# Reception robot: product brief

**What and why**
- An indoor, wheeled reception robot without arms, for offices, showrooms and clinics whose front desk is not always staffed.
- It greets visitors, talks and listens, shows pages on a touchscreen at its chest, and leads people through the building.
- It has a face on a display, and its head turns toward the speaker.

**Targets**
- Height 1.1 to 1.4 m; width at most 600 mm; turns on the spot within a 700 mm circle.
- Mass at most 35 kg. Two people lift it by its body, front and back.
- At least 1.1 m/s on the level; drives up and down 1:12 ramps.
- Works 4 hours on a charge at an average draw of 90 W.
- Touchscreen of at least 7 inches, its centre 700 to 900 mm up, for seated and standing visitors.
- Head turns at least 50 degrees each way.

**Safety**
- Emergency stop within a standing adult's reach. It cuts drive power, stops the robot within 0.5 m from full speed on the level, and holds it on the ramp.
- Notices a downward stair at least 0.4 m before its wheels, forwards and in reverse.
- Sees obstacles ahead near the floor.
- The lower edge gets kicked and takes a resting foot: 200 N.

**Fits with**
- Our present chargers: 29.2 V, 7.5 A, for 25.6 V packs, by plug.
- Dry indoor floors, lifts and corridors.

**Making and service**
- 20 a year, in each customer's colours.
- We are a small builder of service robots. We have no fibre lay-up, and 20 a year will not carry hard moulds.
- One fitter with hand tools reaches battery and fuses without laying the robot down.

---

**Five wheels on a floor that bends**

I plan for 30 kg, so the robot weighs 294 N. A 1:12 ramp asks for 294/12 = 24.5 N of push.

The 700 mm turning circle settles the layout. Driving the rear wheels with one castor ahead is simpler, but the body then swings about its tail. I put two driven wheels on an axle at the middle, one castor under the front and two at the rear. The rounded corners of the wheel covers sweep about 304 mm from the centre, and the ends of the contact strip at the rear √(247² + 195²) = 315 mm, so the circle is about 630 mm.

The price is five contacts. With trailing castors 136 mm ahead of the axle and 172 mm behind, the foot of the ramp leaves a rigid drive wheel 136 × 172 / 308 / 12 = 6.3 mm in the air, and the crest pushes it up as far. So the wheels are sprung, with 12 mm of travel down and 7 up, between rubber buffers.

Each gearmotor sits in a milled aluminium block that slides in plain bushes on two upright 12 mm rods. Four springs of 0.5 N/mm, squeezed 36 mm, give 18 N each. With about 2.5 kg of drive on each side, the driven wheels press down with 72 + 49 = 121 N. At the ramp's foot this falls to about 108 N, and climbing then needs a friction of 0.23.

**Drive and brakes**

A 60 W, 3,000 rpm motor with a 25:1 planetary gearbox turns a 200 mm wheel at 120 rpm, or 1.26 m/s. It gives 0.19 × 25 × 0.8 = 3.8 N m at each wheel; the ramp takes 1.2. The motors lie back to back on the axle line, each 142 mm long, with 68 mm between their ends. The wheel is keyed straight to the gearbox shaft, whose bearings carry 400 N radially, more than the whole robot's weight.

The stop must work without power, so electrical braking alone loses. Each motor has a spring-applied brake of 0.12 N m, or 3 N m at the wheel. Together they hold 60 N against the ramp's 24.5. On the level they slow 30 kg at 2 m/s². From the motors' full 1.26 m/s that would take 0.40 m, and at a stair seen 0.44 m ahead only 40 mm would remain for reaction. So the controller caps the speed at the brief's 1.1 m/s, and the stop takes 1.1² / (2 × 2) = 0.30 m.

The mushroom switch on the back, 782 mm up, has two contacts, each in the coil circuit of its own relay in the drive supply. The computer stays on.

**A low frame and a thin mast**

The chassis is a 3 mm steel plate only 55 mm off the floor. Steel is right here because weight this low helps. Above it the frame is mostly aluminium: sawn posts, a 3 mm deck, and two 20 × 40 profiles as a mast, braced 390 mm up. A welded frame would need a jig and straightening. Laser-cut plates place their own holes, and only clinch holes, threads and the reamed seats of the guide rods are drilled afterwards.

The pack, 25.6 V and 15 Ah, holds 384 Wh, which is 4.3 hours at 90 W. It lies strapped on the chassis behind the axle. The computer and the control board with its fuses sit on the deck.

**A skin without moulds or lay-up**

Glass fibre and injection moulding are ruled out by the brief. Printing the big shells would mean joining many pieces. I form them from ABS sheet, with a nominal wall of 3 mm, as halves that meet in the plane of the axle. Each half leans 1.6 degrees so that it leaves its tool, and a router trims it. Small and intricate pieces, such as the head, collar, lips and screw cups, are printed in PA12 and, where they show, painted with the shells in the customer's colours.

Formed sheet has no bosses. Printed cups are therefore bonded behind the base shells and stand on the frame posts, so each half comes off by four screws reached from outside. Narrow printed laps behind the seams keep the edges level.

**Seeing from a slot near the floor**

A scanner on top of the body would miss feet and bags. I hang it head down in a slot 32 mm high in the front of the base, above the castors, where it sees the forward half. The depth camera in the forehead looks 14 degrees upward, at people, so a table edge between the two views can be missed. Two range sensors in the front slot and two in the rear one sit 91 mm up and look 11 degrees down. They meet the floor 468 mm out, about 480 mm beyond the nearer castor's contact when that trails. A sonar looks behind.

The printed lips under the slots fork the edge of the chassis, so a foot's weight goes into steel.

One sonar can miss a leg or a bag behind, so the rear lip carries a rubber contact strip, 390 mm long and 25 mm deep. Its aluminium rail is bonded to a face of the lip that is kept free of paint. Pressed 5 mm, the strip stops the drivers and closes the brakes, and it gives 10 mm more. From 1.1 m/s that would be far too little, so the controller reverses at 0.1 m/s at most. Braking then takes 0.1² / (2 × 2) = 2.5 mm on the level, which leaves 7.5 mm, or 75 ms, for the brakes to close. Down a ramp the robot gains 24.5 / 30 = 0.82 m/s² until they do. If that takes 30 ms, it rolls 3.4 mm, and braking from 0.125 m/s at (60 − 24.5) / 30 = 1.18 m/s² takes 6.6 mm, which uses up the 10 mm. So the brakes must close within 30 ms, which is to be tested; if they are slower, the cap on reversing must fall.

**A head with its cables through the middle**

Setting the head straight on a servo is shortest, but leaves no way for the cables and hangs the head on the servo's own small bearing. Instead the head stands on a hollow aluminium tube in two 35 × 47 × 7 bearings, 45.7 mm apart, and the servo drives it from the side. The gears have 48 and 24 teeth. A 270 degree servo then gives 135 degrees at the head, enough for 60 each way and hard stops at 65. The drive is rated 1 N m at the head, 3 at its peak. The two head leads pass through the 25.4 mm bore.

The 8 inch screen leans back 20 degrees with its centre 789 mm up. People will lift by the overhang below it. A printed frame behind it carries that to the mast as a truss: 150 N at the overhang's edge, about 210 mm from the cross plates, is 31.5 N m, or 117 N of pull and push over the 270 mm between its feet.

**Assembly and service**

Drives are built aside and set on the chassis, then the rods with their springs, the posts and the front lip. The deck goes on with its mast, followed by electronics, wheel covers, battery, rear lip, neck and cross plates. The harness is tested with the wheels raised before any shell hides it. Base shells, pods, chest, head and back follow.

Leads climb the mast in one tied bunch. Those to the two rear shells lie in loops, so a shell can be drawn back and unplugged. The front base half uncovers the fuses. The rear half, with the two screws of its lip and the plugs of the lip's contact strip and sensors, frees the pack. No service screw is underneath.

**Check against the brief**

- Height 1,270 mm, width about 520 mm, turning circle about 630 mm: met.
- Mass: 30 kg estimated, to be weighed.
- Speed 1.1 m/s, the controller's cap: met by calculation down to 24 × 1.1 / 1.26 = 21 V, and to be tested there. At 21 V the robot asks for its charger and takes no more visitors, since 20 V would give only about 1.05 m/s. Ramp: torque and grip suffice with trailing castors. If both ends swing outward at a crest, the wheels need 7.2 mm and press 0.2 mm into their buffers.
- Run time 4.3 hours from the whole of a new pack, with only 7% in hand. Recharging from 21 V takes some of that, so the 4 hours down to it are to be tested. A pack that has lost over 6% with age misses them, so a larger one must be worked out. The charge port, fused at 10 A, takes the charger's 7.5 A. Whether your chargers' plugs fit its three-pin M20 socket is still to be asked; if not, one of the two must change.
- Screen 8 inches at 789 mm, head 60 degrees each way: met.
- Emergency stop: reach, at 782 mm up, and hold on the ramp, 60 N against 24.5, are met. The 0.30 m stop is calculated without the brakes' closing time and is to be tested. It needs a friction of 0.5, so a polished wet floor would lengthen it.
- Stair sensing 0.48 m, or 0.44 m with a castor swung outward: met on distance. Less the 0.30 m stop, at least 0.14 m remains for reaction, which is to be tested, and two spots can miss a narrow hole.
- Obstacles ahead near the floor: met for what reaches the scanner's plane, which lies between 75 and 98 mm up; flatter things can be missed, so the sensors of point 2 must cover the floor ahead too.
- Lifts: to be tested. A 40 mm castor wheel sinks 20 − √(20² − 15²) = 6.8 mm into a 30 mm door gap. To climb out from rest, the front castor, under about 80 N, asks for 80 × 15 / 13.2 = 91 N, but the motors' rated torque gives only 76 N, and at peak torque the wheels need a friction of about 0.7. Larger castors must be worked out with point 1.
- Foot load on the lips and the contact strip, kicks there and on the wheel covers, and lifting by the body: to be tested, above all the glue lines. The model has no grip yet for the person behind; one must be designed, with its path to the mast.
- Battery and fuses: met.

Some weak spots remain in this layout. A backward push of about 20 N at 1 m height can lift the front castor, and about 37 N can tip the robot over, since its weight acts only about 125 mm inside the rear castors when these point forward. Peak motor torque would rock it, so the controller must ramp the speed. The 40 mm castors take a square 10 mm sill only at a run. There is no bumper ahead. Behind, the contact strip leaves about 65 mm of the width uncovered at each side, and above it one sonar is thin cover for reversing. A front bumper, a strip round the rear corners and a second sonar are still to be designed.

Three needs are missed: to stand firm when visitors push or rest a foot, to see table edges ahead, and to be lifted from behind. The model that follows lacks all three changes, and each holds up its release:

1. Set larger castors farther out against tipping, under a longer base, since the lips leave them no room now. How far must be worked out from visitors' pushes and pulls at the screen, slanting ones too, and from a 200 N foot on a front corner of the lip, whose 200 × 0.18 = 36 N m are about what tips the robot, and within the 700 mm circle, of which the contact strip already takes 630; spring travel and the floor sensors' reach must grow with it.
2. Add range sensors in the chest that see table edges and flat things on the floor ahead, across the body's whole width. Their number, their places around the screen and their windows in the formed shell must be worked out from their fields of view.
3. Add a grip for the person who lifts from behind, and carry its load to the mast.

design.py (build123d, millimetres) builds the pieces and their assembly, and ends with product, the parts list, where each made piece names the folder of its shop programs. Its other words: bodies: what moves as one, the first standing still; joins: how the copies of a body hold; joints: a tree, each at 0 in the pose drawn; stops: copies that meet at the end of a range; couples: gears, screws, belts and cables; rolls: how it runs on the floor; springs: their two ends; cables: drawn only; order: each copy with the way it comes from, and how far; show: about six seconds of the product at work; along: threaded on before the wire is fixed; in_place: wound, tied or threaded where it sits; yearly: how many are made in a year; spec: the ratings, loads, sizes and flows of such a product; drives: what moves each axis. Part 1 of 4:

FILE: design.py
"""HI-ROBOT reception robot: two sprung drive wheels, three castors and a head that pans."""
import functools
import math

from build123d import *


# ---- Skin. The robot faces -x; base and torso are formed as halves that meet at x = 0
HEIGHT = 1270
WALL = 3  # all shells
LEAN = math.tan(math.radians(1.6))  # draft of the formed halves
SKIRT_Z, SLOT_Z0, SLOT_Z1, SLOT_X = 34, 70, 102, 152  # lower edge of the skin; floor, ceiling and back of the scanner slots
ARCH_Z, ARCH_R = 100, 210
WAIST = (105, 159, 2.5)  # the base's waist under the torso's hem: half length, half width, fullness
# z, half length, half width, fullness (2 is an ellipse), depth of the scoop (1 reaches the waist), its half width, share of the draft that lies in z
BASE_ROWS = [(80, 223, 208, 40, 0, 90, 0), (126, 224, 208, 40, 0, 90, 0), (168, 218, 208, 40, 0, 90, 0), (207, 201, 208, 28, 0, 90, 0),
             (243, 181, 209, 12, 0, 90, 0), (272, 166, 225, 5.5, 0, 89, -0.5), (297, 155, 258, 3.6, 0, 88, -0.8), (322, 145, 262, 3.3, 0, 86, 0),
             (345, 137, 248, 3.2, 0, 84, 0.6), (363, 131, 231, 3.2, 0, 82, 0.6), (375, 127, 222, 3.2, 0.25, 83, 0.6), (381, 125, 218, 3.2, 1, 86, 0.6),
             (395, 121, 211, 3.2, 1, 97, 0.5), (414, 116, 204, 3.2, 1, 116, 0.4), (431, 111, 200, 3.1, 1, 130, 0.4), (445, 106, 197, 2.8, 1, 139, 0.6),
             (455, 97, 183, 2, 1, 141, 0.8), (461, 105, 161, 2.5, 1, 130, 0.8), (474, 105, 159, 2.5, 1, 128, 0.5), (488, 105, 159, 2.5, 1, 128, 0), (504, 105, 159, 2.5, 1, 128, 0)]
WELL_D, BACK_WELL_D, PILOT_RING = 22, 12, 1.5  # the screw wells, and the ring with which a cup stands in its hole, play included
GLUE = 0.15  # room for a bond
SEAM_GAP, LAP, LAP_T = 0.4, 10, 2  # between formed halves, and the strip that laps behind each
BASE_LAP, HIP_LAP, SHOULDER_LAP = (318, 440), (470, 500), (947, 962)  # heights of those strips
SERVICE_W, SERVICE_H, SERVICE_Z, SERVICE_X = 164, 84, 156, 190  # recess for fan, main switch and charge socket at the rear
COVER_Z, COVER_R, COVER_EDGE, COVER_DRAFT = 88, 204, 30, 4
COVER_Y0, COVER_Y1, COVER_FLANGE_R = 190, 243, 214  # the flange closes the gap under the arch
TRIM_R = 7  # inside corners that the router leaves
RING_Z, RING_R, RING_BORE_R, RING_T, RING_PLAY, RING_DISH = 112, 83, 59, 4, 0.3, 3  # the ring's centre lies so far behind it
# z, depth to the front, depth to the back, half width, fullness, share of the draft that lies in z
TORSO_ROWS = [(380, 110, 110, 160, 2.45, 0), (450, 113, 113, 166, 2.45, 0), (515, 118, 118, 177, 2.4, 0), (575, 123, 123, 189, 2.35, 0),
              (618, 125, 125, 195, 2.3, 0), (644, 126, 126, 198, 2.3, 0), (657, 127, 127, 199, 2.3, 0), (663, 127, 127, 200, 2.3, 0),
              (680, 128, 128, 200, 2.3, 0), (700, 128, 128, 202, 2.3, 0), (730, 129, 129, 204, 2.25, 0), (785, 127, 127, 205, 2.2, 0),
              (840, 120, 120, 202, 2.2, 0.2), (880, 109, 109, 195, 2.2, 0.4), (898, 102, 102, 188, 2.2, 0.5), (910, 95, 95, 182, 2.2, 0.6),
              (922, 86, 88, 174, 2.2, 0.8), (938, 70, 79, 160, 2.1, 1), (951, 57, 74, 126, 2, 1), (966, 48, 68, 94, 2, 1),
              (986, 40, 61, 73, 2, 1), (1004, 38, 59, 69, 2, 0.4), (1020, 38, 59, 69, 2, 0)]
# how far each of those rows is drawn out to the plane of the screen
WEDGE_ROWS = {618: 0.03, 644: 0.18, 657: 0.56, 663: 1, 680: 1, 700: 1, 730: 1, 785: 1, 840: 1, 880: 1, 898: 1, 910: 1, 922: 0.2}
WEDGE_HALF = 88
# across the chest: place as a share of the wedge's half width, and share of its rise
WEDGE_BLEND = [(0, 1), (0.36, 1), (0.66, 1), (0.87, 1), (1.04, 1), (1.07, 0.62), (1.13, 0.31), (1.24, 0.11), (1.39, 0.02), (1.57, 0)]
SCREEN_AT, SCREEN_LEAN = (-150, 0, 789), 20
SCREEN_W, SCREEN_H, SCREEN_CORNER, GLASS_T = 164, 240, 11, 3
TAPE_T, TAPE_FREE, SCREEN_BAR = 1, 1.5, 4  # the foam under the glass is squeezed by a third
MODULE_W, MODULE_H, MODULE_DEEP, MODULE_HOLES = 122, 190, 9, (100, 160)  # 8 inch module, 108 x 172 active
HEM_Z, HEM_R, HIP_Z = 405, 222, 465  # the torso's lower edge: an arc at front and back, level on the hips
HEM_GAP = 1  # the base ends so far under the hem, so that each half comes off by itself
NECKLINE_Z, NECKLINE_R, TORSO_TOP = 953, 100, 985
POD_Z, POD_LENGTH, POD_HEIGHT, POD_SINK = 725, 113, 218, 4.7  # centre, half sizes with the lap under the torso, depth under the torso's skin
POD_RIM_Y = 96  # the lap ends in a flat rim
POD_TOP, POD_BOTTOM, POD_FRONT_Y, POD_BACK_Y = (159, 937), (176, 519), 134, 104  # the torso's side openings as seen from the front
DISC_AT, DISC_LEAN, DISC_D, DISC_T = (-82, 0, 930), 46, 56, 13
PANEL_W, PANEL_H, PANEL_Z, PANEL_X = 132, 122, 751, 108  # recess for stop button and speakers in the back
NECK_X, SEAM_Z = 8, 1038
COLLAR_R, COLLAR_Z0, COLLAR_Z1 = 45, 945, 1012
# z, middle from the neck's axis, half length, half width
COLLAR_ROWS = [(COLLAR_Z0, 1, 60, 82), (962, 1, 57, 75), (979, 1, 54, 68), (996, 0, 50, 58), (COLLAR_Z1, 0, 46, 46)]
STUB_R, STUB_SCREW_Z = 47.5, 1045
FACE_X, FACE_Z, BEZEL_R = -83, 1154, 79  # head sizes are taken from the neck's axis
# x, half width, bottom, top, fullness
HEAD_ROWS = [(FACE_X, 84, 1071, 1237, 2), (-61, 101, 1062, 1250, 2.15), (-33, 112, 1056, 1259, 2.25), (-3, 114, 1054, 1260, 2.3), (27, 109, 1059, 1253, 2.2),
             (56, 93, 1073, 1238, 2.1), (80, 69, 1094, 1217, 2), (94, 39, 1121, 1190, 2), (98, 6, 1150, 1162, 2)]
RIDGE_HALF, RIDGE_NOSE_X, RIDGE_EDGE = 32, -74, 7
RIDGE_CREST = [(RIDGE_NOSE_X, HEIGHT), (-28, 1267), (17, 1256), (58, 1228)]
CHEEK_Y, CHEEK_FLOOR_Y = 103, 99.5  # the head's flat sides, and the teardrop recess in them
CHEEK_DEEP, CHEEK_FADE, CHEEK_R = 3, (-76, -52), 50  # that recess: its depth, the x between which it runs out, and its radius round the ear
EAR_X, EAR_Z, EAR_R, EAR_BORE_R, EAR_T = -11, 1160, 47, 34.5, 4.5
FACE_HOLE_R, FACE_VIEW_R, FACE_GLASS_R, FACE_GLASS_X = 76, 63.5, 67, -80  # 5 inch round display, 127 active
FACE_SCREW_R, FACE_POST_Z, FACE_POST_X = 71.5, 58, -30
CAMERA_W, CAMERA_H, CAMERA_DEEP, CAMERA_HOLES, PANE_T, CAMERA_APRON = 49, 30, 24, 30, 2, 3.5  # the apron carries the window down to the bezel

# ---- Frame
PLATE, THIN = 3.04, 1.52  # sheet gauges
CASTOR_H, CASTOR_WHEEL_R, CASTOR_WHEEL_W, CASTOR_GAP, CASTOR_TRAIL, CASTOR_PLATE, CASTOR_HOLES = 55, 20, 32, 28, 18, 52, 38
CASTORS, CASTOR_PLATE_T = {"front": (-154, 0), "rear left": (154, -148), "rear right": (154, 148)}, 3
CHASSIS_L, CHASSIS_W, DECK_L, DECK_W = 400, 352, 350, 352
POST, POST_L, POST_Y, POST_HOLE_Z, LOW_POST_X, HIGH_POST_X = 19.05, 163, 112, 111, 138, 72
CHASSIS_Z = CASTOR_H + PLATE  # top faces
DECK_Z = CHASSIS_Z + POST_L + PLATE
BRACE_Z = DECK_Z + POST_L + PLATE
LOW_WELL_Z, HIGH_WELL_Z = CHASSIS_Z + POST_HOLE_Z, DECK_Z + POST_HOLE_Z
MAST_X, MAST_T, MAST_Y, MAST_L, MAST_CORE_X, MAST_LIP, MAST_HOLE = 20, 20, 55, 661, 10, 1.6, 5.3  # 20 x 40 profile with 6 mm slots
BRACE_HALF, BRACE_REACH, BRACE_LEG, BRACE_SCREW_UP, BRACE_CORNER, BEND_R = 122, 84, 30, 18, 5, 3.5
CROSS_ZS, CROSS_HALF, CROSS_H, CROSS_ROW, BULKHEAD_Y, BULKHEAD_D, BULKHEAD_OUT, BULKHEAD_IN = (560, 830), 120, 48, 15, 28, 16, 10, 14
BRACE_SCREW_Z, CROSS_SCREW_ZS = BRACE_Z - PLATE + BRACE_SCREW_UP, [z + row for z in CROSS_ZS for row in (-CROSS_ROW, CROSS_ROW)]
RIB_Y, POD_SCREW_Y, STRUT_W, STRUT_T, STRUT_DOWN = 76, 85, 14, 8, 95  # the chest's struts meet so far under the screen's middle
LIP_X, LIP_Y, LIP_RIB_YS, LIP_WALL, LIP_CORNER, LIP_SCREW_Z = 222, 202, (-140, -60, 60, 140), 2.5, 8, 85
LIP_ROOF_Z = SLOT_Z1 - 1  # under the skin's edge, so that a lip slides out with the wheel covers on
STRIP, STRIP_Z, STRIP_LEAD_Y = (390, 25, 25), 47, 40  # the rear lip's contact strip stays below the view of the floor sensors
FOOT_X, FOOT_Y, FOOT_T, ARM_Y = 118, 165, 5, 166  # where the wheel covers are screwed to chassis and deck
GROMMETS, GROMMET_D, VENT_X, VENT_L, VENT_W = [(0, 0), (-106, -106), (-106, 106)], 30, 160, 150, 12
TIE_W, TIE_T, TIE_HALF, TIE_REACH = 4.8, 1.3, 7.7, 12.8  # the cable ties, and the room of the bunch in them
THREAD_DEEP = 12  # blind M4 and M5 threads
# ---- Drives. Depths are taken outward from the robot's middle.
WHEEL_R, RIM_R, TYRE_Y0, TYRE_W, HUB_L, WASHER_T = 100, 88, 184, 36, 30, 1.2
AXLE_Z, DROOP, BUMP = WHEEL_R, 12, 7  # the foot and the crest of a 1:12 ramp each ask 6.3
MOTOR_D, GEARBOX_L, MOTOR_L, BRAKE_D, BRAKE_L, ENCODER_D, ENCODER_L = 57, 45, 55, 52, 27, 40, 15
MOTOR_FACE, MOTOR_PILOT, MOTOR_PCD, MOTOR_SHAFT, SHOULDER_D, SHOULDER_L = 176, 32, 44, 12, 15, 5
BLOCK_W, BLOCK_H, BLOCK_UP, BLOCK_WEB, BLOCK_ARM, BLOCK_GAP, BLOCK_CORNER = 128, 56, 4, 8, 26, 73, 8.5  # its middle lies above the axle, and the gearbox between its arms
SPACER_D, SPACER_L = 16, 5.5
HUB_Y = MOTOR_FACE + SHOULDER_L + SPACER_L
MOTOR_SHAFT_L = SHOULDER_L + SPACER_L + HUB_L - 0.5
KEY_W, KEY_DEEP, HUB_KEY_DEEP, KEY_L, KEY_Y = 4, 2.5, 1.8, 20, HUB_Y + HUB_L / 2  # DIN 6885 A 4 x 4
ROD_X, ROD_Y, ROD_D, ROD_PLAY, ROD_TOP_D, ROD_HEAD_D, ROD_HEAD_L, ROD_FLATS, ROD_FLATS_L = 50, 164, 12, 0.08, 16, 25.4, 10, 22, 7
SPIGOT_D, SPIGOT_L, SPIGOT_PLAY = 8, 2.5, 0.04  # the rods stand in reamed holes of chassis and deck
BUSH_D, BUSH_L, BUSH_FLANGE_D, BUSH_FLANGE_T, BUFFER_D, BUFFER_T = 14, 15, 20, 1, 19, 5
BLOCK_Z = AXLE_Z + BLOCK_UP
ROD_SLIDE_L = DROOP + BLOCK_H + BUMP + 2 * (BUSH_FLANGE_T + BUFFER_T)
SPRING_D, SPRING_WIRE, SPRING_COILS, SPRING_FREE = 24, 1.6, 12, 115
SPRING_Z = BLOCK_Z + BLOCK_H / 2
SPRING_L = CHASSIS_Z + POST_L - ROD_HEAD_L - SPRING_Z
# ---- Neck
NECK_PLATE_Z = DECK_Z + MAST_L + PLATE
NECK_BEARING = (35, 47, 7)  # 6807
NECK_PLATE_X, NECK_PLATE_W, NECK_GROMMET = (-32, 80), 140, (58, -47)
HOUSING_D, HOUSING_PCD, HOUSING_LIP_D, HOUSING_SPIGOT_D, HOUSING_SPIGOT_L, HOUSING_FLOOR = 68, 58, 43, 47, 2.5, 4
HOUSING_L = COLLAR_Z0 - NECK_PLATE_Z
HOUSING_ANGLES, COLLAR_ANGLES = (0, 98, 262), (60, 180, 300)  # the heads of the last two housing screws are the pan stops, at 65 degrees
NECK_SPACER_D, NECK_SPACER_L = 46.8, 38.7
LOW_BEARING_Z = NECK_PLATE_Z + HOUSING_FLOOR
HIGH_BEARING_Z = LOW_BEARING_Z + NECK_BEARING[2] + NECK_SPACER_L
TUBE_Z, TUBE_D, TUBE_BORE, TUBE_SPIGOT_D, TUBE_SCREW_Z = 857, 40, 25.4, 36, 863
NECK_HUB_D, NECK_HUB_T, NECK_HUB_PLAY, NECK_HUB_THREAD, HUB_SCREW_ANGLES, HUB_SCREW_HOLE, HUB_SINK_D = 88, 14, 0.04, 9, (45, 225), 4.3, 9.6
GEAR_MODULE, GEAR_TEETH, PINION_TEETH, BACKLASH, GEAR_Z, GEAR_W = 1.5, 48, 24, 0.4, 868, 12
SEAT_PLAY, SERVO_PLAY = 0.2, 0.3  # housing, gear and pinion on their seats, and the servo in its window: they close the centres by 0.45 at most, and the backlash takes 0.55
SERVO_X = NECK_X + GEAR_MODULE * (GEAR_TEETH + PINION_TEETH) / 2
SERVO_L, SERVO_W, SERVO_OFFSET, SERVO_HOLES, SERVO_EAR_T, HORN_D, HORN_PCD, HORN_Z = 40.4, 20, 10.1, (10, 49.5), 2.5, 20, 14, 873
SERVO_UP, SERVO_DOWN, GEAR_HUB_D, GEAR_SLEEVE_D, STOP_PIN_D = 10, 26.7, 46, 38.5, 10
FELT_R, FELT_BORE_R, FELT_T, FELT_SQUEEZE = 41.5, 36, 4, 0.5
FELT_Z = SEAM_Z - FELT_T + FELT_SQUEEZE
PAN = 60
# ---- Electrics
BATTERY, BATTERY_X, STRAP_Y, STRAP_W, STRAP_T = (90, 190, 135), 81, 50, 25, 1.5
TRAY_LEG, TRAY_TAB, TRAY_TAB_Y, TRAY_BEND_R, TRAY_FLANGES = 13, 16, 82, 1.6, (60, 80)
SOCKET_H, UNIT_PLUG_X, MOTOR_PLUG_Y, BRAKE_PLUG_Y, ENCODER_PLUG_Y, BATTERY_PLUG_Z, DISPLAY_BOARD_T = 5, 20, 86, 62, 41, 120, 10  # sockets on the bought units
DRIVER, DRIVER_AT, DRIVER_HOLES = (55, 72, 24), (-80, 50), 82
COMPUTER, COMPUTER_X, VESA, COMPUTER_PLATE, COMPUTER_PLATE_Y = (112, 112, 48), 92, 75, (100, 146), 66
UNIT, UNIT_Y, UNIT_HOLES = (70, 52, 28), 115, 82  # converter and amplifier
EAR_PLATE, PORT_XS, PORT_Z = 2, (55, 78, 104, 124), DECK_Z + THIN + 24  # mounting ears of these units; the computer's sockets
BOARD_L, BOARD_W, BOARD_T, BOARD_CORNER, BOARD_X, STANDOFF_L = 106, 170, 1.6, 3, -82, 10
BOARD_HOLES, BOARD_HOLE_D = [(x, y) for x in (-48, 48) for y in (-80, 16, 80)], 3.2  # the middle pair carries the battery and USB plugs
BOARD_Z = DECK_Z - PLATE + STANDOFF_L
# plugs on the control board, from its middle
PLUGS = {"battery": (46, 0), "converter": (46, 66), "amplifier": (46, -66), "stop": (46, -50), "fan": (47, -36), "servo": (47, 50), "charger": (47, 33), "strip": (47, -20),
         "front sensors": (-47, -50), "rear sensors": (-47, 50), "usb": (-52, 0),
         **{f"{hand} {name}": (x, way * y) for hand, way in (("left", -1), ("right", 1))
            for name, x, y in (("drive", 11, 78), ("brake", -4, 77), ("signal", -19, 79), ("encoder", -34, 79), ("ring", -47, 66))}}
LED_R, LED_BORE_R, LED_FLAT, LED_Y, LED_WIRE_R = 80, 62, 75, 230, 71
LIDAR_X, LIDAR_BODY, LIDAR_HEAD_D, LIDAR_HOLES = -186, 54, 48, 68
LIDAR_Z, LIDAR_UP, LIDAR_DOWN = LIP_ROOF_Z + 8, 18, 34  # its ears, and its reach above and below them
EYE, EYE_HOLES, EYE_AT, EYE_Y, EYE_DOWN = (26, 16, 11), 34, (-146, 91), 150, 11  # the floor sensors: their spots lie 480 ahead of the castors
SONAR, SONAR_HOLES, SONAR_D, SONAR_AT = (22, 20, 8), 30, 16, (-146, 85)
FAN, FAN_T, FAN_HOLES, FAN_BOSS = 80, 25, 71.5, 5
SWITCH_Y, PANEL_HOLE, SOCKET_HOLE, PANEL_T = 61, 22.3, 20.4, 3
STOP_Z, SPEAKER, SPEAKER_Y, SPEAKER_Z, SPEAKER_HOLES, SPEAKER_BOSS = 782, 52, 32, 721, 42, 7
MIC_R, MIC_HOLES = 16, 20
STOP_DEEP, SWITCH_DEEP, CHARGE_DEEP, SPEAKER_DEEP = 47, 40, 13.5, 33.5
# ---- Screws
CLEAR = {3: 3.4, 4: 4.5, 5: 5.5}
PITCH = {3: 0.5, 4: 0.7, 5: 0.8}
PILOT = 2.3  # for 2.9 screws in nylon
CLINCH_HOLE, CLINCH_M5_HOLE, STANDOFF_HOLE, STUD_HOLE = 5.4, 6.4, 4.2, 5
INSERT_HOLE = 5  # an insert is drawn at the size of its hole: its knurls stand 0.3 beyond that and melt into the nylon
ON = (Align.CENTER, Align.CENTER, Align.MIN)
UNDER = (Align.CENTER, Align.CENTER, Align.MAX)


def facing(point, way):
    return Location(Plane(point, z_dir=way))


def four(x, y):
    return [(-x, -y), (-x, y), (x, -y), (x, y)]


def around(r, angles, x=0):
    return [(x + r * math.cos(math.radians(a)), r * math.sin(math.radians(a))) for a in angles]


def leaning(origin, angle):
    """A plane that faces forward and leans back by the angle."""
    return Plane(origin, x_dir=(0, -1, 0), z_dir=(-math.cos(math.radians(angle)), 0, math.sin(math.radians(angle))))


UP, DOWN, AHEAD, BEHIND, LEFT, RIGHT = (0, 0, 1), (0, 0, -1), (-1, 0, 0), (1, 0, 0), (0, -1, 0), (0, 1, 0)
SCREEN, DISC = leaning(SCREEN_AT, SCREEN_LEAN), leaning(DISC_AT, DISC_LEAN)
NOSE_FOOT = (FACE_X, FACE_Z + BEZEL_R)
NOSE = leaning(((NOSE_FOOT[0] + RIDGE_NOSE_X) / 2, 0, (NOSE_FOOT[1] + HEIGHT) / 2), math.degrees(math.atan2(RIDGE_NOSE_X - NOSE_FOOT[0], HEIGHT - NOSE_FOOT[1])))
FACE = leaning((FACE_X, 0, FACE_Z), 0)
SERVICE = leaning((-SERVICE_X, 0, SERVICE_Z), 0)  # on the rear shell, before that is turned about
PANEL = Plane.YZ.offset(PANEL_X)
EYES = [leaning((EYE_AT[0], y, EYE_AT[1]), -EYE_DOWN) for y in (-EYE_Y, EYE_Y)]  # these and the sonar on a lip that faces forward
SONAR_SEAT = leaning((SONAR_AT[0], 0, SONAR_AT[1]), 0)
LOW_POSTS, HIGH_POSTS, RODS = four(LOW_POST_X, POST_Y), four(HIGH_POST_X, POST_Y), four(ROD_X, ROD_Y)
MAST_CORES = four(MAST_CORE_X, MAST_Y)
CASTOR_STUDS = [(x + u, y + v) for x, y in CASTORS.values() for u, v in four(CASTOR_HOLES / 2, CASTOR_HOLES / 2)]
TRAY_SCREWS = [(BATTERY_X + x, y) for x, y in four((BATTERY[0] + TRAY_TAB) / 2 + 1, TRAY_TAB_Y)]
DRIVER_SCREWS = [(DRIVER_AT[0], side * DRIVER_AT[1] + end * DRIVER_HOLES / 2) for side in (-1, 1) for end in (-1, 1)]
COMPUTER_SCREWS, COMPUTER_PLATE_SCREWS = [(COMPUTER_X + x, y) for x, y in four(VESA / 2, VESA / 2)], [(COMPUTER_X, -COMPUTER_PLATE_Y), (COMPUTER_X, COMPUTER_PLATE_Y)]
BOARD_SCREWS = [(BOARD_X + x, y) for x, y in BOARD_HOLES]
FOOT_SCREWS, STRAP_SLOTS = four(FOOT_X, FOOT_Y), [(BATTERY_X + x, y) for x, y in four((BATTERY[0] + STRAP_T) / 2 + 0.5, STRAP_Y)]
UNIT_SCREWS, ARM_SCREWS = four(UNIT_HOLES / 2, UNIT_Y), [(0, -ARM_Y), (0, ARM_Y)]
TIE_SLOTS = [-TIE_HALF - TIE_T / 2, TIE_HALF + TIE_T / 2]
MOTOR_SCREWS = around(MOTOR_PCD / 2, (45, 135, 225, 315))
SERVO_SCREWS = [(SERVO_X + x, SERVO_OFFSET + y) for x, y in four(SERVO_HOLES[0] / 2, SERVO_HOLES[1] / 2)]
SPEAKER_SCREWS = [(side * SPEAKER_Y + u, SPEAKER_Z + v) for side in (-1, 1) for u, v in four(SPEAKER_HOLES / 2, SPEAKER_HOLES / 2)]
FACE_SCREWS = around(FACE_SCREW_R, (45, 135, 225, 315))
STUB_SCREWS = [Rot(0, 0, a) * facing((STUB_R - 0.3, 0, STUB_SCREW_Z), BEHIND) for a in (0, 90, 180, 270)]
HUB_SCREW_WAYS = [(x, y, 0) for x, y in around(1, HUB_SCREW_ANGLES)]


@functools.cache
def tapped(d, depth):
    """The room of a blind tapped hole under z = 0: thread, pilot hole and drill point."""
    r, floor = (d - PITCH[d]) / 2, depth + 3 * PITCH[d]
    with BuildPart(mode=Mode.PRIVATE) as hole:
        with BuildSketch(Plane.XZ):
            Polygon((0, 0), (0, -floor - 0.6 * r), (r, -floor), (r, -depth), (d / 2, -depth), (d / 2, 0), align=None)
        revolve(axis=Axis.Z)
    return hole.part


def holes(d, places):
    """Round holes in the sketch that is being drawn."""
    with Locations(*places):
        Circle(d / 2, mode=Mode.SUBTRACT)


def turned(*outline):
    """A round body from its half outline (radius, z)."""
    with BuildPart(mode=Mode.PRIVATE) as body:
        with BuildSketch(Plane.XZ):
            with BuildLine():
                Polyline(*outline, close=True)
            make_face()
        revolve(axis=Axis.Z)
    return body.part


def ring(outer, bore, height):
    with BuildPart(mode=Mode.PRIVATE) as body:
        with BuildSketch():
            Circle(outer / 2)
            Circle(bore / 2, mode=Mode.SUBTRACT)
        extrude(amount=height)
    return body.part


def blend(points, steps):
    """A smooth run from the first to the last of the points, drawn toward those between."""
    p = [points[0] * 2 - points[1], *points, points[-1] * 2 - points[-2]]
    spots = [(k, i / steps) for k in range(len(points) - 1) for i in range(steps)] + [(len(points) - 2, 1)]
    return [(p[k] * (1 - t) ** 3 + p[k + 1] * (3 * t ** 3 - 6 * t * t + 4) + p[k + 2] * (3 * (t + t * t - t ** 3) + 1) + p[k + 3] * t ** 3) / 6 for k, t in spots]


def through(points):
    return Edge.make_spline(points, parameters=[k / (len(points) - 1) for k in range(len(points))])


def oval(a, b, n, t):
    """A point of an oval with half axes a and b: n = 2 is an ellipse, 40 nearly a rectangle."""
    return tuple(size * math.copysign(round(abs(v), 12) ** (2 / n), v) for size, v in ((a, math.cos(t)), (b, math.sin(t))))


def depth_at(a, b, n, y):
    return a * (1 - (y / b) ** n) ** (1 / n)


def round_to_side(a, b, n, y, shares):
    """Points of an oval from beyond y to its widest place."""
    start = math.asin((y / b) ** (n / 2))
    return [oval(a, b, n, start + (math.pi / 2 - start) * share) for share in shares]


def drafted(quarter, z, tilt, way):
    """A section of a formed half from seam to seam; way is -1 for the front, 1 for the back."""
    half = quarter[-1][1]
    points = [Vector(way * x, y * (1 - LEAN * x / half), z - LEAN * tilt * x * y / half) for x, y in quarter]
    return ([Vector(p.X, -p.Y, p.Z) for p in points[:0:-1]] + points)[::way]


def base_section(z, a, b, n, scoop, width, tilt):
    floor = [(depth_at(a, b, n, y) * (1 - scoop) + depth_at(*WAIST, y) * scoop, y) for y in (width * k for k in (0, 0.26, 0.5, 0.72, 0.89, 1))]
    horn = [(depth_at(a, b, n, y), y) for y in (width + (b - width) * k for k in (0.14, 0.34))]
    return drafted(floor + horn + round_to_side(a, b, n, horn[-1][1], (0.03, 0.2, 0.45, 0.72, 0.93, 1) if n > 6 else (0.13, 0.3, 0.5, 0.7, 0.88, 1)), z, tilt, -1)


def torso_section(z, front, back, half, n, tilt, way):
    a, rise = (front, WEDGE_ROWS.get(z, 0)) if way < 0 else (back, 0)
    screen = -SCREEN_AT[0] - (z - SCREEN_AT[2]) * math.tan(math.radians(SCREEN_LEAN))
    chest = []
    for place, share in WEDGE_BLEND:
        y = place * min(WEDGE_HALF, half * 0.47)
        x = depth_at(a, half, n, y)
        chest.append((x + (screen - x) * rise * share, y))
    return drafted(chest + round_to_side(a, half, n, y, (0.21, 0.43, 0.64, 0.82, 0.94, 1)), z, tilt, way)


def pod_section(z, front, back, half, n, tilt):
    return [Vector(*oval(min(front, back), half, n, math.pi * k / 18), z) for k in range(19)]


@functools.cache
def net(name):
    """Points of the skin of a formed half, section by section."""
    sections = {"base": lambda: [base_section(*row) for row in BASE_ROWS], "chest": lambda: [torso_section(*row, -1) for row in TORSO_ROWS],
                "back": lambda: [torso_section(*row, 1) for row in TORSO_ROWS], "pod": lambda: [pod_section(*row) for row in TORSO_ROWS[1:4] + TORSO_ROWS[5:6] + TORSO_ROWS[10:-2]]}[name]()
    return list(zip(*(blend(line, 2) for line in zip(*(blend(section, 2) for section in sections)))))


@functools.cache
def hull(name, under=0):
    """The solid body of a formed half, so far under its skin."""
    grid, rows = net(name), []
    shut = Vector(0, 1, 0) if name == "pod" else Vector(1, 0, 0)
    for i, section in enumerate(grid):
        rows.append([])
        for k, p in enumerate(section):
            across = section[min(k + 1, len(section) - 1)] - section[max(k - 1, 0)]
            up = grid[i + 1][k] - grid[i - 1][k] if 0 < i < len(grid) - 1 else Vector(0, 0, 1)
            out = across.cross(up).normalized()
            rows[-1].append(p - (out if 0 < k < len(section) - 1 else out - shut * out.dot(shut)) * under)
    face = Face.make_gordon_surface([through(row) for row in rows], [through([row[k] for row in rows]) for k in (0, -1)])
    bottom, *seams, top = face.edges().sort_by(Axis.Z)
    chords = [Edge.make_line(end @ 0, end @ 1) for end in (bottom, top)]
    return Solid(Shell([face, Face(Wire([bottom, chords[0]])), Face(Wire([top, chords[1]])), Face(Wire([*seams, *chords]))])).fix()


def behind(name, way, flange=WALL):
    """A half's room, moved in by a flange: the back of what is bonded inside it."""
    return hull(name, WALL).moved(Pos(-way * flange, 0, 0))


def bonded(name):
    """The room that a half leaves for what is bonded inside it. That face is formed on the tool, so it keeps its place where the sheet thins."""
    return hull(name, WALL + GLUE)


def seam_lap(name, heights):
    """A strip behind a seam: it is bonded to the front half, and the rear one slides over it."""
    with BuildPart(mode=Mode.PRIVATE) as lap:
        with Locations((0, 0, heights[0])):
            Box(LAP, 300, heights[1] - heights[0], align=(Align.MAX, Align.MIN, Align.MIN))
        add(bonded(name), mode=Mode.INTERSECT)
        add(hull(name, WALL + GLUE + LAP_T), mode=Mode.SUBTRACT)
        mirror(about=Plane.YZ)
    return lap.part


# ---- Base skin
def base_wells():
    with BuildSketch(mode=Mode.PRIVATE) as wells:
        with Locations(*[(y, z) for y in (-POST_Y, POST_Y) for z in (LOW_WELL_Z, HIGH_WELL_Z)]):
            Circle(WELL_D / 2)
    return wells.sketch


def waist_window():
    """The base's edge follows the torso's hem."""
    with BuildSketch(mode=Mode.PRIVATE) as window:
        with Locations((0, HEM_Z + HEM_R)):
            Circle(HEM_R + HEM_GAP)
    return window.sketch


def service_window():
    with BuildSketch(mode=Mode.PRIVATE) as window:
        RectangleRounded(SERVICE_W, SERVICE_H, 10)
    return window.sketch


@functools.cache
def base_half():
    with BuildPart(mode=Mode.PRIVATE) as shell:
        add(hull("base"))
        add(hull("base", WALL), mode=Mode.SUBTRACT)
        with Locations((-SEAM_GAP / 2, 0, SLOT_Z1)):
            Box(300, 600, HIP_Z - HEM_GAP - SLOT_Z1, align=(Align.MAX, Align.CENTER, Align.MIN), mode=Mode.INTERSECT)
        with BuildSketch(Plane.XZ.offset(COVER_Y0), Plane.XZ.offset(-COVER_Y0 - 100)):  # wheel arches
            with Locations((0, ARCH_Z)):
                Circle(ARCH_R)
        extrude(amount=100, mode=Mode.SUBTRACT)
        with BuildSketch(Plane.YZ):
            add(base_wells())
            add(waist_window())
        extrude(amount=-300, mode=Mode.SUBTRACT)
    return shell.part


def make_front_base_shell():
    return base_half()


def make_rear_base_shell():
    with BuildPart() as shell:
        add(base_half())
        with BuildSketch(SERVICE):
            add(service_window())
        extrude(amount=50, mode=Mode.SUBTRACT)
    return shell.part


def well_cups(name, way, ys, z, floor_x, hole, screw, foot):
    """Cups that stand on the frame, each located by its ring in a hole of the shell and bonded behind it."""
    start, places = Plane.YZ.offset(way * floor_x), [(y, z) for y in ys]
    with BuildPart(mode=Mode.PRIVATE) as rings:
        with BuildSketch(start):
            with Locations(*places):
                Circle(hole / 2 - GLUE)
        extrude(amount=way * 200)
        add(hull(name).moved(Pos(-way * 0.5, 0, 0)), mode=Mode.INTERSECT)
    with BuildPart(mode=Mode.PRIVATE) as cups:
        with BuildSketch(start):
            with Locations(*places):
                Circle(foot / 2)
        extrude(amount=way * 200)
        add(behind(name, way, WALL + 1), mode=Mode.SUBTRACT)
        with BuildSketch(start):
            with Locations(*places):
                Circle(hole / 2 + 1.5)
        extrude(amount=way * 200)
        add(bonded(name), mode=Mode.INTERSECT)
        add(rings.part)
        if len(ys) > 1:
            with Locations((way * (floor_x + 28), 0, z)):
                Box(14, ys[1] - ys[0], 4)
        with BuildSketch(start.offset(way * WALL)):
            with Locations(*places):
                Circle(hole / 2 - PILOT_RING)
        extrude(amount=way * 200, mode=Mode.SUBTRACT)
        with Locations(*[facing((way * floor_x, y, z), BEHIND) for y in ys]):
            Cylinder(CLEAR[screw] / 2 + 0.5, 3 * WALL, mode=Mode.SUBTRACT)
    return cups.part


def make_lower_well_cup():
    with BuildPart() as cup:
        with Locations((0, -POST_Y, 0)):
            add(well_cups("base", -1, (POST_Y,), LOW_WELL_Z, LOW_POST_X + POST / 2, WELL_D, 5, 38))
    return cup.part


def make_right_well_cup():  # the upper wells lie where the base curves, so their cups are handed
    return well_cups("base", -1, (POST_Y,), HIGH_WELL_Z, HIGH_POST_X + POST / 2, WELL_D, 5, 40)


def make_left_well_cup():
    with BuildPart() as cup:
        add(mirror(make_right_well_cup(), Plane.XZ, mode=Mode.PRIVATE))
    return cup.part


def make_base_lap():
    return seam_lap("base", BASE_LAP)


def recess(name, way, plane, width, height, flange):
    """A tray with a flat floor on the plane, whose flange is bonded behind a shell's window."""
    with BuildPart(mode=Mode.PRIVATE) as tray:
        with BuildSketch(plane.offset(-PANEL_T)):
            RectangleRounded(width + 2 * flange, height + 2 * flange, 10 + flange)
        extrude(amount=60)
        add(behind(name, way), mode=Mode.SUBTRACT)
        with BuildSketch(plane.offset(-PANEL_T)):
            RectangleRounded(width + 5, height + 5, 12.5)
        extrude(amount=60)
        add(hull(name, WALL), mode=Mode.INTERSECT)
        with BuildSketch(plane):
            RectangleRounded(width, height, 10)
        extrude(amount=60, mode=Mode.SUBTRACT)
    return tray.part


def grille(radius):
    """Slots too narrow for a finger, inside a circle."""
    with BuildSketch(mode=Mode.PRIVATE) as slots:
        for k in range(-int(radius / 6.5), int(radius / 6.5) + 1):
            with Locations((0, 6 * k)):
                SlotOverall(2 * math.sqrt(radius ** 2 - (6 * k) ** 2), 3.6)
    return slots.sketch


def make_service_panel():
    with BuildPart() as panel:
        add(recess("base", -1, SERVICE, SERVICE_W, SERVICE_H, 8))
        with BuildSketch(SERVICE.offset(-PANEL_T)):  # duct and seat of the fan
            RectangleRounded(FAN + 2, FAN + 2, 5)
            Circle(FAN / 2 - 2, mode=Mode.SUBTRACT)
        extrude(amount=-FAN_BOSS)
        with BuildSketch(SERVICE):
            add(grille(FAN / 2 - 3))
            with Locations((-SWITCH_Y, 0)):
                Circle(PANEL_HOLE / 2)
            with Locations((SWITCH_Y, 0)):
                Circle(SOCKET_HOLE / 2)
        extrude(amount=-PANEL_T, mode=Mode.SUBTRACT)
        with BuildSketch(SERVICE.offset(-PANEL_T - FAN_BOSS)):
            with Locations(*four(FAN_HOLES / 2, FAN_HOLES / 2)):
                Circle(INSERT_HOLE / 2)
        extrude(amount=6.8, mode=Mode.SUBTRACT)
    return panel.part


LIP_LIES = Rot(0, 0, 45)  # a lip lies corner to corner in the printer


def lip_plan(inset):
    """Outline of the front lip: it carries on the base's rim, and its corners run at 45 degrees out to the wheel covers."""
    back, x, side = -SLOT_X - SEAM_GAP - inset, inset - LIP_X, COVER_Y1 - inset
    y = LIP_Y - inset * math.tan(math.radians(22.5))
    with BuildSketch(mode=Mode.PRIVATE) as plan:
        Polygon((back, -side), (back, side), (x + side - y, side), (x, y), (x, -y), (x + side - y, -side), align=None)
        fillet([v for v in plan.vertices() if v.X < back - 1], LIP_CORNER - inset)
    return plan.sketch


def ceiling_plan():
    """The slot's ceiling lies inside the base's rim and the wheel covers' rounded edge."""
    inset = WALL + 1
    back, x, y, cover, side = LIP_WALL - SLOT_X, inset - LIP_X, LIP_Y - inset, inset - COVER_R + 2, COVER_Y1 - inset
    with BuildSketch(mode=Mode.PRIVATE) as plan:
        Polygon((back, 0), (back, side), (cover, side), (cover, y), (x, y), (x, 0), align=None)
        fillet(plan.vertices().sort_by_distance((cover, side, 0))[0], COVER_EDGE - inset)
        fillet(plan.vertices().sort_by_distance((x, y, 0))[0], 9 - inset)
        mirror(about=Plane.XZ)
    return plan.sketch


def sensor_seat(plane, size, pitch):
    """A pad behind a slot's back wall, as long as the sensor's ears."""
    with BuildPart(mode=Mode.PRIVATE) as seat:
        with BuildSketch(plane):
            Rectangle(pitch + 7, size[1])
        extrude(amount=12)
        split(bisect_by=Plane.YZ.offset(-SLOT_X), keep=Keep.TOP)
    return seat.part


def lip(front):
    """Lip, back wall and ceiling of a scanner slot. Two screws in the slot hold it to the posts, and the sensors look out through its back wall"""
    wall_x, roof_z, post_x = LIP_WALL - SLOT_X, LIP_ROOF_Z, -LOW_POST_X - POST / 2
    seats = [(plane, EYE, EYE_HOLES, (EYE[0] - 3, EYE[1] - 5)) for plane in EYES] + [(SONAR_SEAT, SONAR, SONAR_HOLES, (SONAR_D + 1, SONAR_D + 0.6))] * (not front)
    with BuildPart(mode=Mode.PRIVATE) as body:
        with BuildSketch(Plane.XY.offset(SKIRT_Z)):
            add(lip_plan(0))
        extrude(amount=SLOT_Z0 - SKIRT_Z)
        fillet([e for e in body.edges().group_by(Axis.Z)[-1] if e.center().X < -SLOT_X - 1], 2)
        with BuildSketch(Plane.XY.offset(SKIRT_Z)):
            add(lip_plan(LIP_WALL))
            with Locations((-SLOT_X, 0)):
                Rectangle(20, 2 * (COVER_Y1 - LIP_WALL))
        extrude(amount=SLOT_Z0 - SKIRT_Z - LIP_WALL, mode=Mode.SUBTRACT)
        with Locations((wall_x, 0, SLOT_Z0 - LIP_WALL)):
            Box(LIP_WALL + 1, 2 * (COVER_Y1 - WALL - 1), roof_z - SLOT_Z0 + LIP_WALL, align=(Align.MAX, Align.CENTER, Align.MIN))
        with BuildSketch(Plane.XY.offset(roof_z)):
            add(ceiling_plan())
        extrude(amount=-LIP_WALL)
        with BuildSketch(*[Plane.XZ.offset(y) for y in LIP_RIB_YS]):  # ribs that fork the chassis's edge and pass a knock or a foot's weight on to it
            nose, edge, jaw = 1 - LIP_X, -CHASSIS_L / 2 - 0.5, CASTOR_H - 0.4
            Polygon((nose, SKIRT_Z + 2), (edge + 7, jaw - 5), (edge + 7, jaw - 1), (edge + 5, jaw), (edge, jaw), (edge, CHASSIS_Z), (edge + 14, CHASSIS_Z), (edge + 30, SLOT_Z0 - 1), (nose, SLOT_Z0 - 1), align=None)
        extrude(amount=WALL / 2, both=True)
        with Locations(*[facing((post_x, y, LIP_SCREW_Z), AHEAD) for y in (-POST_Y, POST_Y)]):
            Cylinder(9, post_x + SLOT_X, align=ON)
            Cylinder(CLEAR[5] / 2 + 0.25, 10, align=ON, mode=Mode.SUBTRACT)
        for plane, size, pitch, window in seats:
            add(sensor_seat(plane, size, pitch))
            with BuildSketch(plane):
                SlotOverall(*window)
                with GridLocations(pitch, 0, 2, 1):
                    Circle(PILOT / 2)
            extrude(amount=12, mode=Mode.SUBTRACT)
        if not front:  # hole for the contact strip's lead
            with Locations(facing((-LIP_X, -STRIP_LEAD_Y, STRIP_Z), AHEAD)):
                Cylinder(2, 3 * LIP_WALL, mode=Mode.SUBTRACT)
        if front:
            with Locations((LIDAR_X, 0, roof_z)):
                Cylinder(LIDAR_HEAD_D / 2 + 1, LIP_WALL, align=UNDER, mode=Mode.SUBTRACT)
                with Locations((0, -LIDAR_HOLES / 2), (0, LIDAR_HOLES / 2)):
                    Cylinder(4, 8, align=ON)
                    Cylinder(PILOT / 2, 8, align=ON, mode=Mode.SUBTRACT)
    with BuildPart(mode=Mode.PRIVATE) as lying:
        with Locations(LIP_LIES):
            add(body.part)
    return lying.part


def make_front_lip():
    return lip(front=True)


def make_rear_lip():
    return lip(front=False)


# ---- Wheel covers: y is up and z points outward, as for the drives
def cover_dish(under, rim):
    """The dished body with its flange, so far under the skin, out to the radius rim."""
    slope, root = math.tan(math.radians(COVER_DRAFT)), COVER_Y0 + WALL - under
    r_root, top = COVER_R - under + under * slope, COVER_Y1 - under
    with BuildPart(mode=Mode.PRIVATE) as dish:
        with BuildSketch(Plane.XZ) as half:
            Polygon((0, COVER_Y0 - 10), (rim, COVER_Y0 - 10), (rim, root), (r_root, root), (r_root - (top - root) * slope, top), (0, top), align=None)
            fillet(half.vertices().group_by(Axis.Y)[-1].sort_by(Axis.X)[-1], COVER_EDGE - under)
            fillet(half.vertices().sort_by_distance((r_root, root, 0))[0], 2 + under)
        revolve(axis=Axis.Z)
    return dish.part


def cover_outline():
    with BuildSketch(mode=Mode.PRIVATE) as outline:
        with Locations((0, ARCH_Z)):
            Circle(COVER_FLANGE_R)
        with Locations((0, SLOT_Z1)):
            Rectangle(500, 250, align=(Align.CENTER, Align.MAX), mode=Mode.SUBTRACT)
            Rectangle(2 * SLOT_X, SLOT_Z1 - SKIRT_Z, align=(Align.CENTER, Align.MAX))
        fillet([v for v in outline.vertices() if abs(abs(v.X) - SLOT_X) < 1 and v.Y > SLOT_Z0], TRIM_R)
    return outline.sketch


def make_wheel_cover():
    with BuildPart() as cover:
        with Locations((0, COVER_Z)):
            add(cover_dish(0, 240))
            add(cover_dish(WALL, 250), mode=Mode.SUBTRACT)
        with BuildSketch(Plane.XY.offset(COVER_Y0 - 1)):
            add(cover_outline())
            with Locations((0, RING_Z)):
                Circle(RING_R + RING_PLAY, mode=Mode.SUBTRACT)
        extrude(amount=60, mode=Mode.INTERSECT)
    return cover.part


def flat_ring(outer, bore, flat):
    with BuildSketch(mode=Mode.PRIVATE) as band:
        Circle(outer)
        if bore:
            Circle(bore, mode=Mode.SUBTRACT)
        with Locations((0, -flat)):
            Rectangle(2 * outer, outer, align=(Align.CENTER, Align.MAX), mode=Mode.SUBTRACT)
    return band.sketch


def make_light_ring():  # opal acrylic, which spreads the light of the two rows of lamps 8 mm behind it
    with BuildPart() as diffuser:
        extrude(flat_ring(RING_R, RING_BORE_R, RING_Z - SKIRT_Z), RING_T)
    return diffuser.part


def make_ring_carrier():
    """The sunk centre of a light ring, the channel for its board, which is masked and stays white, and three legs that hold the cover."""
    inside, flat = COVER_Y1 - WALL, RING_Z - SKIRT_Z
    back, hub = LED_Y - 2.5 - inside, RING_BORE_R - 2.8
    with BuildPart() as carrier:
        with Locations((0, CHASSIS_Z, inside)):  # legs
            Box(2 * FOOT_X + 12, 14, 6, align=(Align.CENTER, Align.MIN, Align.MAX))
            with Locations((-FOOT_X, 0), (FOOT_X, 0)):
                Box(12, 14, inside - FOOT_Y - 7, align=(Align.CENTER, Align.MIN, Align.MAX))
                Box(12, FOOT_T, inside - FOOT_Y + 7, align=(Align.CENTER, Align.MIN, Align.MAX))
        with Locations((0, DECK_Z, inside)):
            Box(22, DECK_Z - RING_Z, 6, align=(Align.CENTER, Align.MAX, Align.MAX))
            Box(22, FOOT_T, inside - ARM_Y + 8, align=(Align.CENTER, Align.MIN, Align.MAX))
        with Locations((0, RING_Z, inside)):
            Cylinder(RING_R + 1, 10, align=UNDER, mode=Mode.SUBTRACT)
            add(turned((0, -RING_DISH - 2.5), (hub, -RING_DISH - 2.5), (hub, back), (RING_R + 2, back), (RING_R + 2, -2.5), (RING_R + 10, -2.5), (RING_R + 10, 0),
                       (RING_BORE_R, 0), (RING_BORE_R, -RING_DISH), (0, -RING_DISH)))
        with Locations((0, SKIRT_Z, inside)):
            Box(200, 40, 40, align=(Align.CENTER, Align.MAX, Align.CENTER), mode=Mode.SUBTRACT)
        with BuildSketch(Plane((0, RING_Z, LED_Y))):
            add(flat_ring(LED_R + 0.7, LED_BORE_R - 0.7, (flat + LED_FLAT) / 2 - 1))
        extrude(amount=inside - LED_Y, mode=Mode.SUBTRACT)
        with Locations((0, RING_Z + LED_WIRE_R - 4, LED_Y)):  # the lead lies flat in this slot, clear of the tyre
            Box(9, 22, 3, align=(Align.CENTER, Align.MIN, Align.MAX), mode=Mode.SUBTRACT)
        with Locations(*[facing(at, RIGHT) for at in ((-FOOT_X, CHASSIS_Z, FOOT_Y), (FOOT_X, CHASSIS_Z, FOOT_Y), (0, DECK_Z, ARM_Y))]):
            Cylinder(CLEAR[4] / 2 + 0.25, FOOT_T, align=ON, mode=Mode.SUBTRACT)
    return carrier.part


def make_ring_board():
    with BuildPart() as board:
        extrude(flat_ring(LED_R, LED_BORE_R, LED_FLAT), BOARD_T)
    return board.part


# ---- Torso skin
def torso_outline(side_y):
    """What stays of a torso half, seen along x: hem, side openings and neckline."""
    hip = (math.sqrt(HEM_R ** 2 - (HEM_Z + HEM_R - HIP_Z) ** 2), HIP_Z)
    neck = (math.sqrt(NECKLINE_R ** 2 - (NECKLINE_Z + NECKLINE_R - TORSO_TOP) ** 2), TORSO_TOP)
    out = POD_BOTTOM[0] + 8
    with BuildSketch(mode=Mode.PRIVATE) as outline:
        with BuildLine():
            RadiusArc((0, HEM_Z), hip, -HEM_R)
            Polyline(hip, (out, HIP_Z), (out, POD_BOTTOM[1] - 12), POD_BOTTOM)
            ThreePointArc(POD_BOTTOM, (side_y, POD_Z + 10), POD_TOP)
            Polyline(POD_TOP, (POD_TOP[0] + 6, POD_TOP[1] + 14), (POD_TOP[0] + 6, TORSO_TOP), neck)
            RadiusArc(neck, (0, NECKLINE_Z), NECKLINE_R)
            mirror(about=Plane.YZ)
        make_face()
        fillet([v for v in outline.vertices() if abs(abs(v.X) - hip[0]) < 0.01], TRIM_R)
    return outline.sketch


def torso_half(name, way, side_y):
    with BuildPart(mode=Mode.PRIVATE) as shell:
        add(hull(name))
        add(hull(name, WALL), mode=Mode.SUBTRACT)
        with BuildSketch(Plane.YZ.offset(way * SEAM_GAP / 2)):
            add(torso_outline(side_y))
        extrude(amount=way * 250, mode=Mode.INTERSECT)
    return shell.part


def module_window(inset=0):
    """The opening for the screen's module, seen along x."""
    with BuildSketch(mode=Mode.PRIVATE) as window:
        with Locations((0, SCREEN_AT[2])):
            RectangleRounded(MODULE_W + 6 - 2 * inset, (MODULE_H + 10) * math.cos(math.radians(SCREEN_LEAN)) - 2 * inset, TRIM_R - inset)
    return window.sketch


def chest_windows():
    with BuildSketch(mode=Mode.PRIVATE) as windows:
        add(module_window())
        with Locations((0, DISC_AT[2])):
            Ellipse(DISC_D / 2 + 0.4, DISC_D / 2 * math.cos(math.radians(DISC_LEAN)) + 0.4)
    return windows.sketch


def make_chest_shell():
    with BuildPart() as shell:
        add(torso_half("chest", -1, POD_FRONT_Y))
        with BuildSketch(Plane.YZ):
            add(chest_windows())
        extrude(amount=-250, mode=Mode.SUBTRACT)
    return shell.part


def back_windows():
    with BuildSketch(mode=Mode.PRIVATE) as windows:
        with Locations((0, PANEL_Z)):
            RectangleRounded(PANEL_W, PANEL_H, 10)
        with Locations(*[(y, z + CROSS_ROW) for y in (-RIB_Y, RIB_Y) for z in CROSS_ZS]):
            Circle(BACK_WELL_D / 2)
    return windows.sketch


def make_back_shell():
    with BuildPart() as shell:
        add(torso_half("back", 1, POD_BACK_Y))
        with BuildSketch(Plane.YZ):
            add(back_windows())
        extrude(amount=250, mode=Mode.SUBTRACT)
    return shell.part


def pod_outline():
    """Seen from the side, with the lap that lies under the torso's edge."""
    with BuildSketch(mode=Mode.PRIVATE) as outline:
        with BuildLine():
            points = [oval(POD_LENGTH, POD_HEIGHT, 2.3, math.pi * k / 12) for k in range(25)]
            for k in range(0, 24, 2):
                ThreePointArc(*[(x, POD_Z + z) for x, z in points[k:k + 3]])
        make_face()
    return outline.sketch

def make_pod():
    with BuildPart() as pod:
        add(hull("pod", POD_SINK))
        add(hull("pod", POD_SINK + WALL), mode=Mode.SUBTRACT)
        with BuildSketch(Plane.XZ.offset(-POD_RIM_Y)):
            add(pod_outline())
        extrude(amount=-250, mode=Mode.INTERSECT)
    return pod.part


def make_pod_spine():  # bonded inside a pod; its two lugs are screwed to the cross plates
    room = hull("pod", POD_SINK + WALL)
    with BuildPart() as spine:
        with Locations((0, POD_SCREW_Y, sum(CROSS_ZS) / 2)):
            Box(2 * MAST_X, 150, CROSS_ZS[1] - CROSS_ZS[0] + 40, align=(Align.CENTER, Align.MIN, Align.CENTER))
        add(room.moved(Pos(0, -2.5, 0)), mode=Mode.SUBTRACT)
        with Locations(*[(0, POD_SCREW_Y, z) for z in CROSS_ZS]):
            Box(2 * MAST_X, 150, 3, align=(Align.CENTER, Align.MIN, Align.CENTER))
            with Locations((MAST_X, 0, 0)):
                Box(3.5, 150, 26, align=(Align.MAX, Align.MIN, Align.CENTER))
            Cylinder(5.5, 2 * MAST_X, rotation=(0, 90, 0))
            Cylinder(INSERT_HOLE / 2, 2 * MAST_X, rotation=(0, 90, 0), mode=Mode.SUBTRACT)
        add(room, mode=Mode.INTERSECT)
    return spine.part


def make_screen_frame():
    """Bonded behind the screen's seat and the belly. On each side two posts and two struts make a truss to the cross plates, so that a lift under the screen only pulls and pushes."""
    feet = [(y, z - CROSS_ROW) for z in CROSS_ZS for y in (-RIB_Y, RIB_Y)]
    knee = SCREEN.from_local_coords((0, -STRUT_DOWN, -WALL - STRUT_W / 2))
    with BuildPart() as lugs:  # they locate it in the shell's window
        with BuildSketch(SCREEN.offset(-0.5)):
            Rectangle(2 * RIB_Y, MODULE_H - 60)
            Rectangle(MODULE_W - 50, MODULE_H + 20)
        extrude(amount=-WALL)
        with BuildSketch(Plane.YZ):
            add(module_window(GLUE))
        extrude(amount=-250, mode=Mode.INTERSECT)
    with BuildPart() as frame:
        with Locations((-150, 0, feet[0][1])):  # rib across the belly
            Box(200, 2 * RIB_Y + 30, 30)
        add(behind("chest", -1), mode=Mode.SUBTRACT)
        with Locations(*[facing((MAST_X, y, z), AHEAD) for y, z in feet]):
            Cylinder(STRUT_W / 2, 200, align=ON)
        for y, z in feet:
            with BuildSketch(Plane.XZ.offset(math.copysign(1, y) - y)):
                SlotArc(Edge.make_line((-STRUT_W / 2, z), (knee.X, knee.Z)), STRUT_W - 2)
            extrude(amount=STRUT_T / 2, both=True)
        with BuildPart(mode=Mode.INTERSECT):
            add(bonded("chest"))
            with Locations((-30, 0, feet[0][1] - 20)):
                Box(30 + MAST_X, 2 * RIB_Y + 30, 340, align=(Align.MIN, Align.CENTER, Align.MIN))
        split(bisect_by=SCREEN.offset(-WALL - 3), keep=Keep.BOTTOM)
        with BuildSketch(SCREEN.offset(-WALL - GLUE)):
            RectangleRounded(2 * RIB_Y, MODULE_H + 34, 8)
        extrude(amount=WALL + GLUE - MODULE_DEEP)
        with BuildSketch(SCREEN.offset(-WALL - 2)):  # rails
            with GridLocations(2 * RIB_Y, 0, 2, 1):
                Rectangle(STRUT_W + 1, 2 * STRUT_DOWN + STRUT_W)
        extrude(amount=-STRUT_W)
        add(lugs.part)
        with BuildSketch(SCREEN):
            RectangleRounded(MODULE_W + 2, MODULE_H + 2, 1)
        extrude(amount=-MODULE_DEEP, mode=Mode.SUBTRACT)
        with BuildSketch(SCREEN.offset(-MODULE_DEEP)):
            with GridLocations(0, MODULE_HOLES[1], 1, 2):
                Rectangle(2 * RIB_Y, 14)
            with GridLocations(*MODULE_HOLES, 2, 2):
                Circle(CLEAR[3] / 2 + 0.3, mode=Mode.SUBTRACT)
        extrude(amount=-SCREEN_BAR)
        with Locations(*[facing((MAST_X, y, z), AHEAD) for y, z in feet]):
            Cylinder(INSERT_HOLE / 2, 8, align=ON, mode=Mode.SUBTRACT)
    return frame.part


def make_hip_lap():
    return seam_lap("chest", HIP_LAP)


def make_shoulder_lap():
    return seam_lap("chest", SHOULDER_LAP)


def make_screen_tape():  # soft foam, sticky toward the shell only
    with BuildPart() as tape:
        with BuildSketch():
            RectangleRounded(2 * RIB_Y, MODULE_H + 36, 8)
            RectangleRounded(MODULE_W + 8, MODULE_H + 14, 4, mode=Mode.SUBTRACT)
        extrude(amount=TAPE_FREE)
    return tape.part


def make_chest_disc():
    """The microphones' cap: it passes through the chest from behind, and its flange is bonded there."""
    with BuildPart() as disc:
        with BuildSketch(DISC.offset(-DISC_T)):  # flange
            Circle(DISC_D / 2 + 8)
        extrude(amount=DISC_T)
        add(hull("chest", WALL), mode=Mode.INTERSECT)
        with BuildSketch(DISC):
            Circle(DISC_D / 2)
        extrude(amount=30, dir=BEHIND)
        fillet(disc.faces().filter_by(DISC).sort_by(Axis(DISC.origin, DISC.z_dir))[-1].edges(), 1.5)
        split(bisect_by=DISC.offset(-DISC_T), keep=Keep.TOP)
        with Locations((DISC_AT[0] + 27, 0, COLLAR_Z0 - 1.5)):  # room for the collar
            Box(40, 80, 20, align=(Align.MIN, Align.CENTER, Align.MIN), mode=Mode.SUBTRACT)
        with BuildSketch(DISC):
            with PolarLocations(MIC_R, 4, 45):
                Circle(0.8)
        extrude(amount=-DISC_T, mode=Mode.SUBTRACT)
        with BuildSketch(DISC.offset(-DISC_T)):
            with GridLocations(MIC_HOLES, 0, 2, 1):
                Circle(PILOT / 2)
        extrude(amount=9, mode=Mode.SUBTRACT)
    return disc.part


def make_upper_back_rib():
    return well_cups("back", 1, (-RIB_Y, RIB_Y), CROSS_ZS[1] + CROSS_ROW, MAST_X + PLATE, BACK_WELL_D, 4, 28)


def make_lower_back_rib():
    return well_cups("back", 1, (-RIB_Y, RIB_Y), CROSS_ZS[0] + CROSS_ROW, MAST_X + PLATE, BACK_WELL_D, 4, 32)


def make_back_panel():
    speakers = [(-SPEAKER_Y, SPEAKER_Z), (SPEAKER_Y, SPEAKER_Z)]
    with BuildPart() as panel:
        add(recess("back", 1, PANEL.shift_origin((PANEL_X, 0, PANEL_Z)), PANEL_W, PANEL_H, 8))
        with BuildSketch(PANEL.offset(-PANEL_T)):
            with Locations(*speakers):
                RectangleRounded(SPEAKER, SPEAKER, 5)
                Circle(SPEAKER / 2 - 3, mode=Mode.SUBTRACT)
        extrude(amount=-SPEAKER_BOSS)
        with BuildSketch(PANEL):
            with Locations(*speakers):
                add(grille(SPEAKER / 2 - 4))
            with Locations((0, STOP_Z)):
                Circle(PANEL_HOLE / 2)
        extrude(amount=-PANEL_T, mode=Mode.SUBTRACT)
        with BuildSketch(PANEL.offset(-PANEL_T - SPEAKER_BOSS)):
            with Locations(*SPEAKER_SCREWS):
                Circle(PILOT / 2)
        extrude(amount=8.5, mode=Mode.SUBTRACT)
    return panel.part


# ---- Collar and head, about the neck's axis
def collar_flare(under):
    with BuildPart(mode=Mode.PRIVATE) as flare:
        for z, middle, length, width in COLLAR_ROWS:
            with BuildSketch(Plane((middle, 0, z))):
                Ellipse(length - under, width - under)
        loft()
    return flare.part


def make_collar():
    with BuildPart() as collar:
        add(collar_flare(0))
        with Locations((0, 0, COLLAR_Z1)):
            Cylinder(COLLAR_R, SEAM_Z - 1 - COLLAR_Z1, align=ON)
        add(split(collar_flare(WALL + 0.5), Plane.XY.offset(COLLAR_Z0 + WALL), mode=Mode.PRIVATE), mode=Mode.SUBTRACT)
        add(turned((0, COLLAR_Z1 - 2), (COLLAR_R - WALL, COLLAR_Z1 - 2), (COLLAR_R - WALL, FELT_Z - WALL), (FELT_BORE_R, FELT_Z - WALL), (FELT_BORE_R, FELT_Z),
                   (COLLAR_R - WALL, FELT_Z), (COLLAR_R - WALL, SEAM_Z), (0, SEAM_Z)), mode=Mode.SUBTRACT)
        with BuildSketch(Plane.XY.offset(COLLAR_Z0)):  # its floor caps the neck bearings
            Circle(HOUSING_LIP_D / 2)
            with Locations(*around(HOUSING_PCD / 2, COLLAR_ANGLES)):
                Circle(CLEAR[4] / 2)
        extrude(amount=WALL, mode=Mode.SUBTRACT)
    return collar.part


def make_felt_ring():  # soft felt that wipes the neck hub
    return ring(2 * FELT_R, 2 * FELT_BORE_R, FELT_T)


@functools.cache
def skull(under=0, cheek=False):
    """The egg of the head, so far under its skin or under the floor of the cheeks' recess."""
    sections = [[Vector(x, y, (low + high) / 2 + z) for y, z in (oval(half, (high - low) / 2, n, (k - 5) * math.pi / 8) for k in range(16))] for x, half, low, high, n in HEAD_ROWS]
    sections = list(zip(*(blend(line, 2) for line in zip(*sections))))
    wires = []
    for i, section in enumerate(sections):
        before, after = sections[max(i - 1, 0)], sections[min(i + 1, len(sections) - 1)]
        outs = [(section[(k + 1) % 16] - section[k - 1]).cross(after[k] - before[k]).normalized() for k in range(16)]
        inward = sum(out.X for out in outs) / 16
        sunk = cheek * CHEEK_DEEP * min(1, (section[0].X - CHEEK_FADE[0]) / (CHEEK_FADE[1] - CHEEK_FADE[0]))
        points = [p - Vector(inward, out.Y, out.Z) * (under + sunk) for p, out in zip(section, outs)]
        wires.append(Wire([Edge.make_spline(points, periodic=True, parameters=list(range(17)))]))
    return Solid.make_loft(wires)
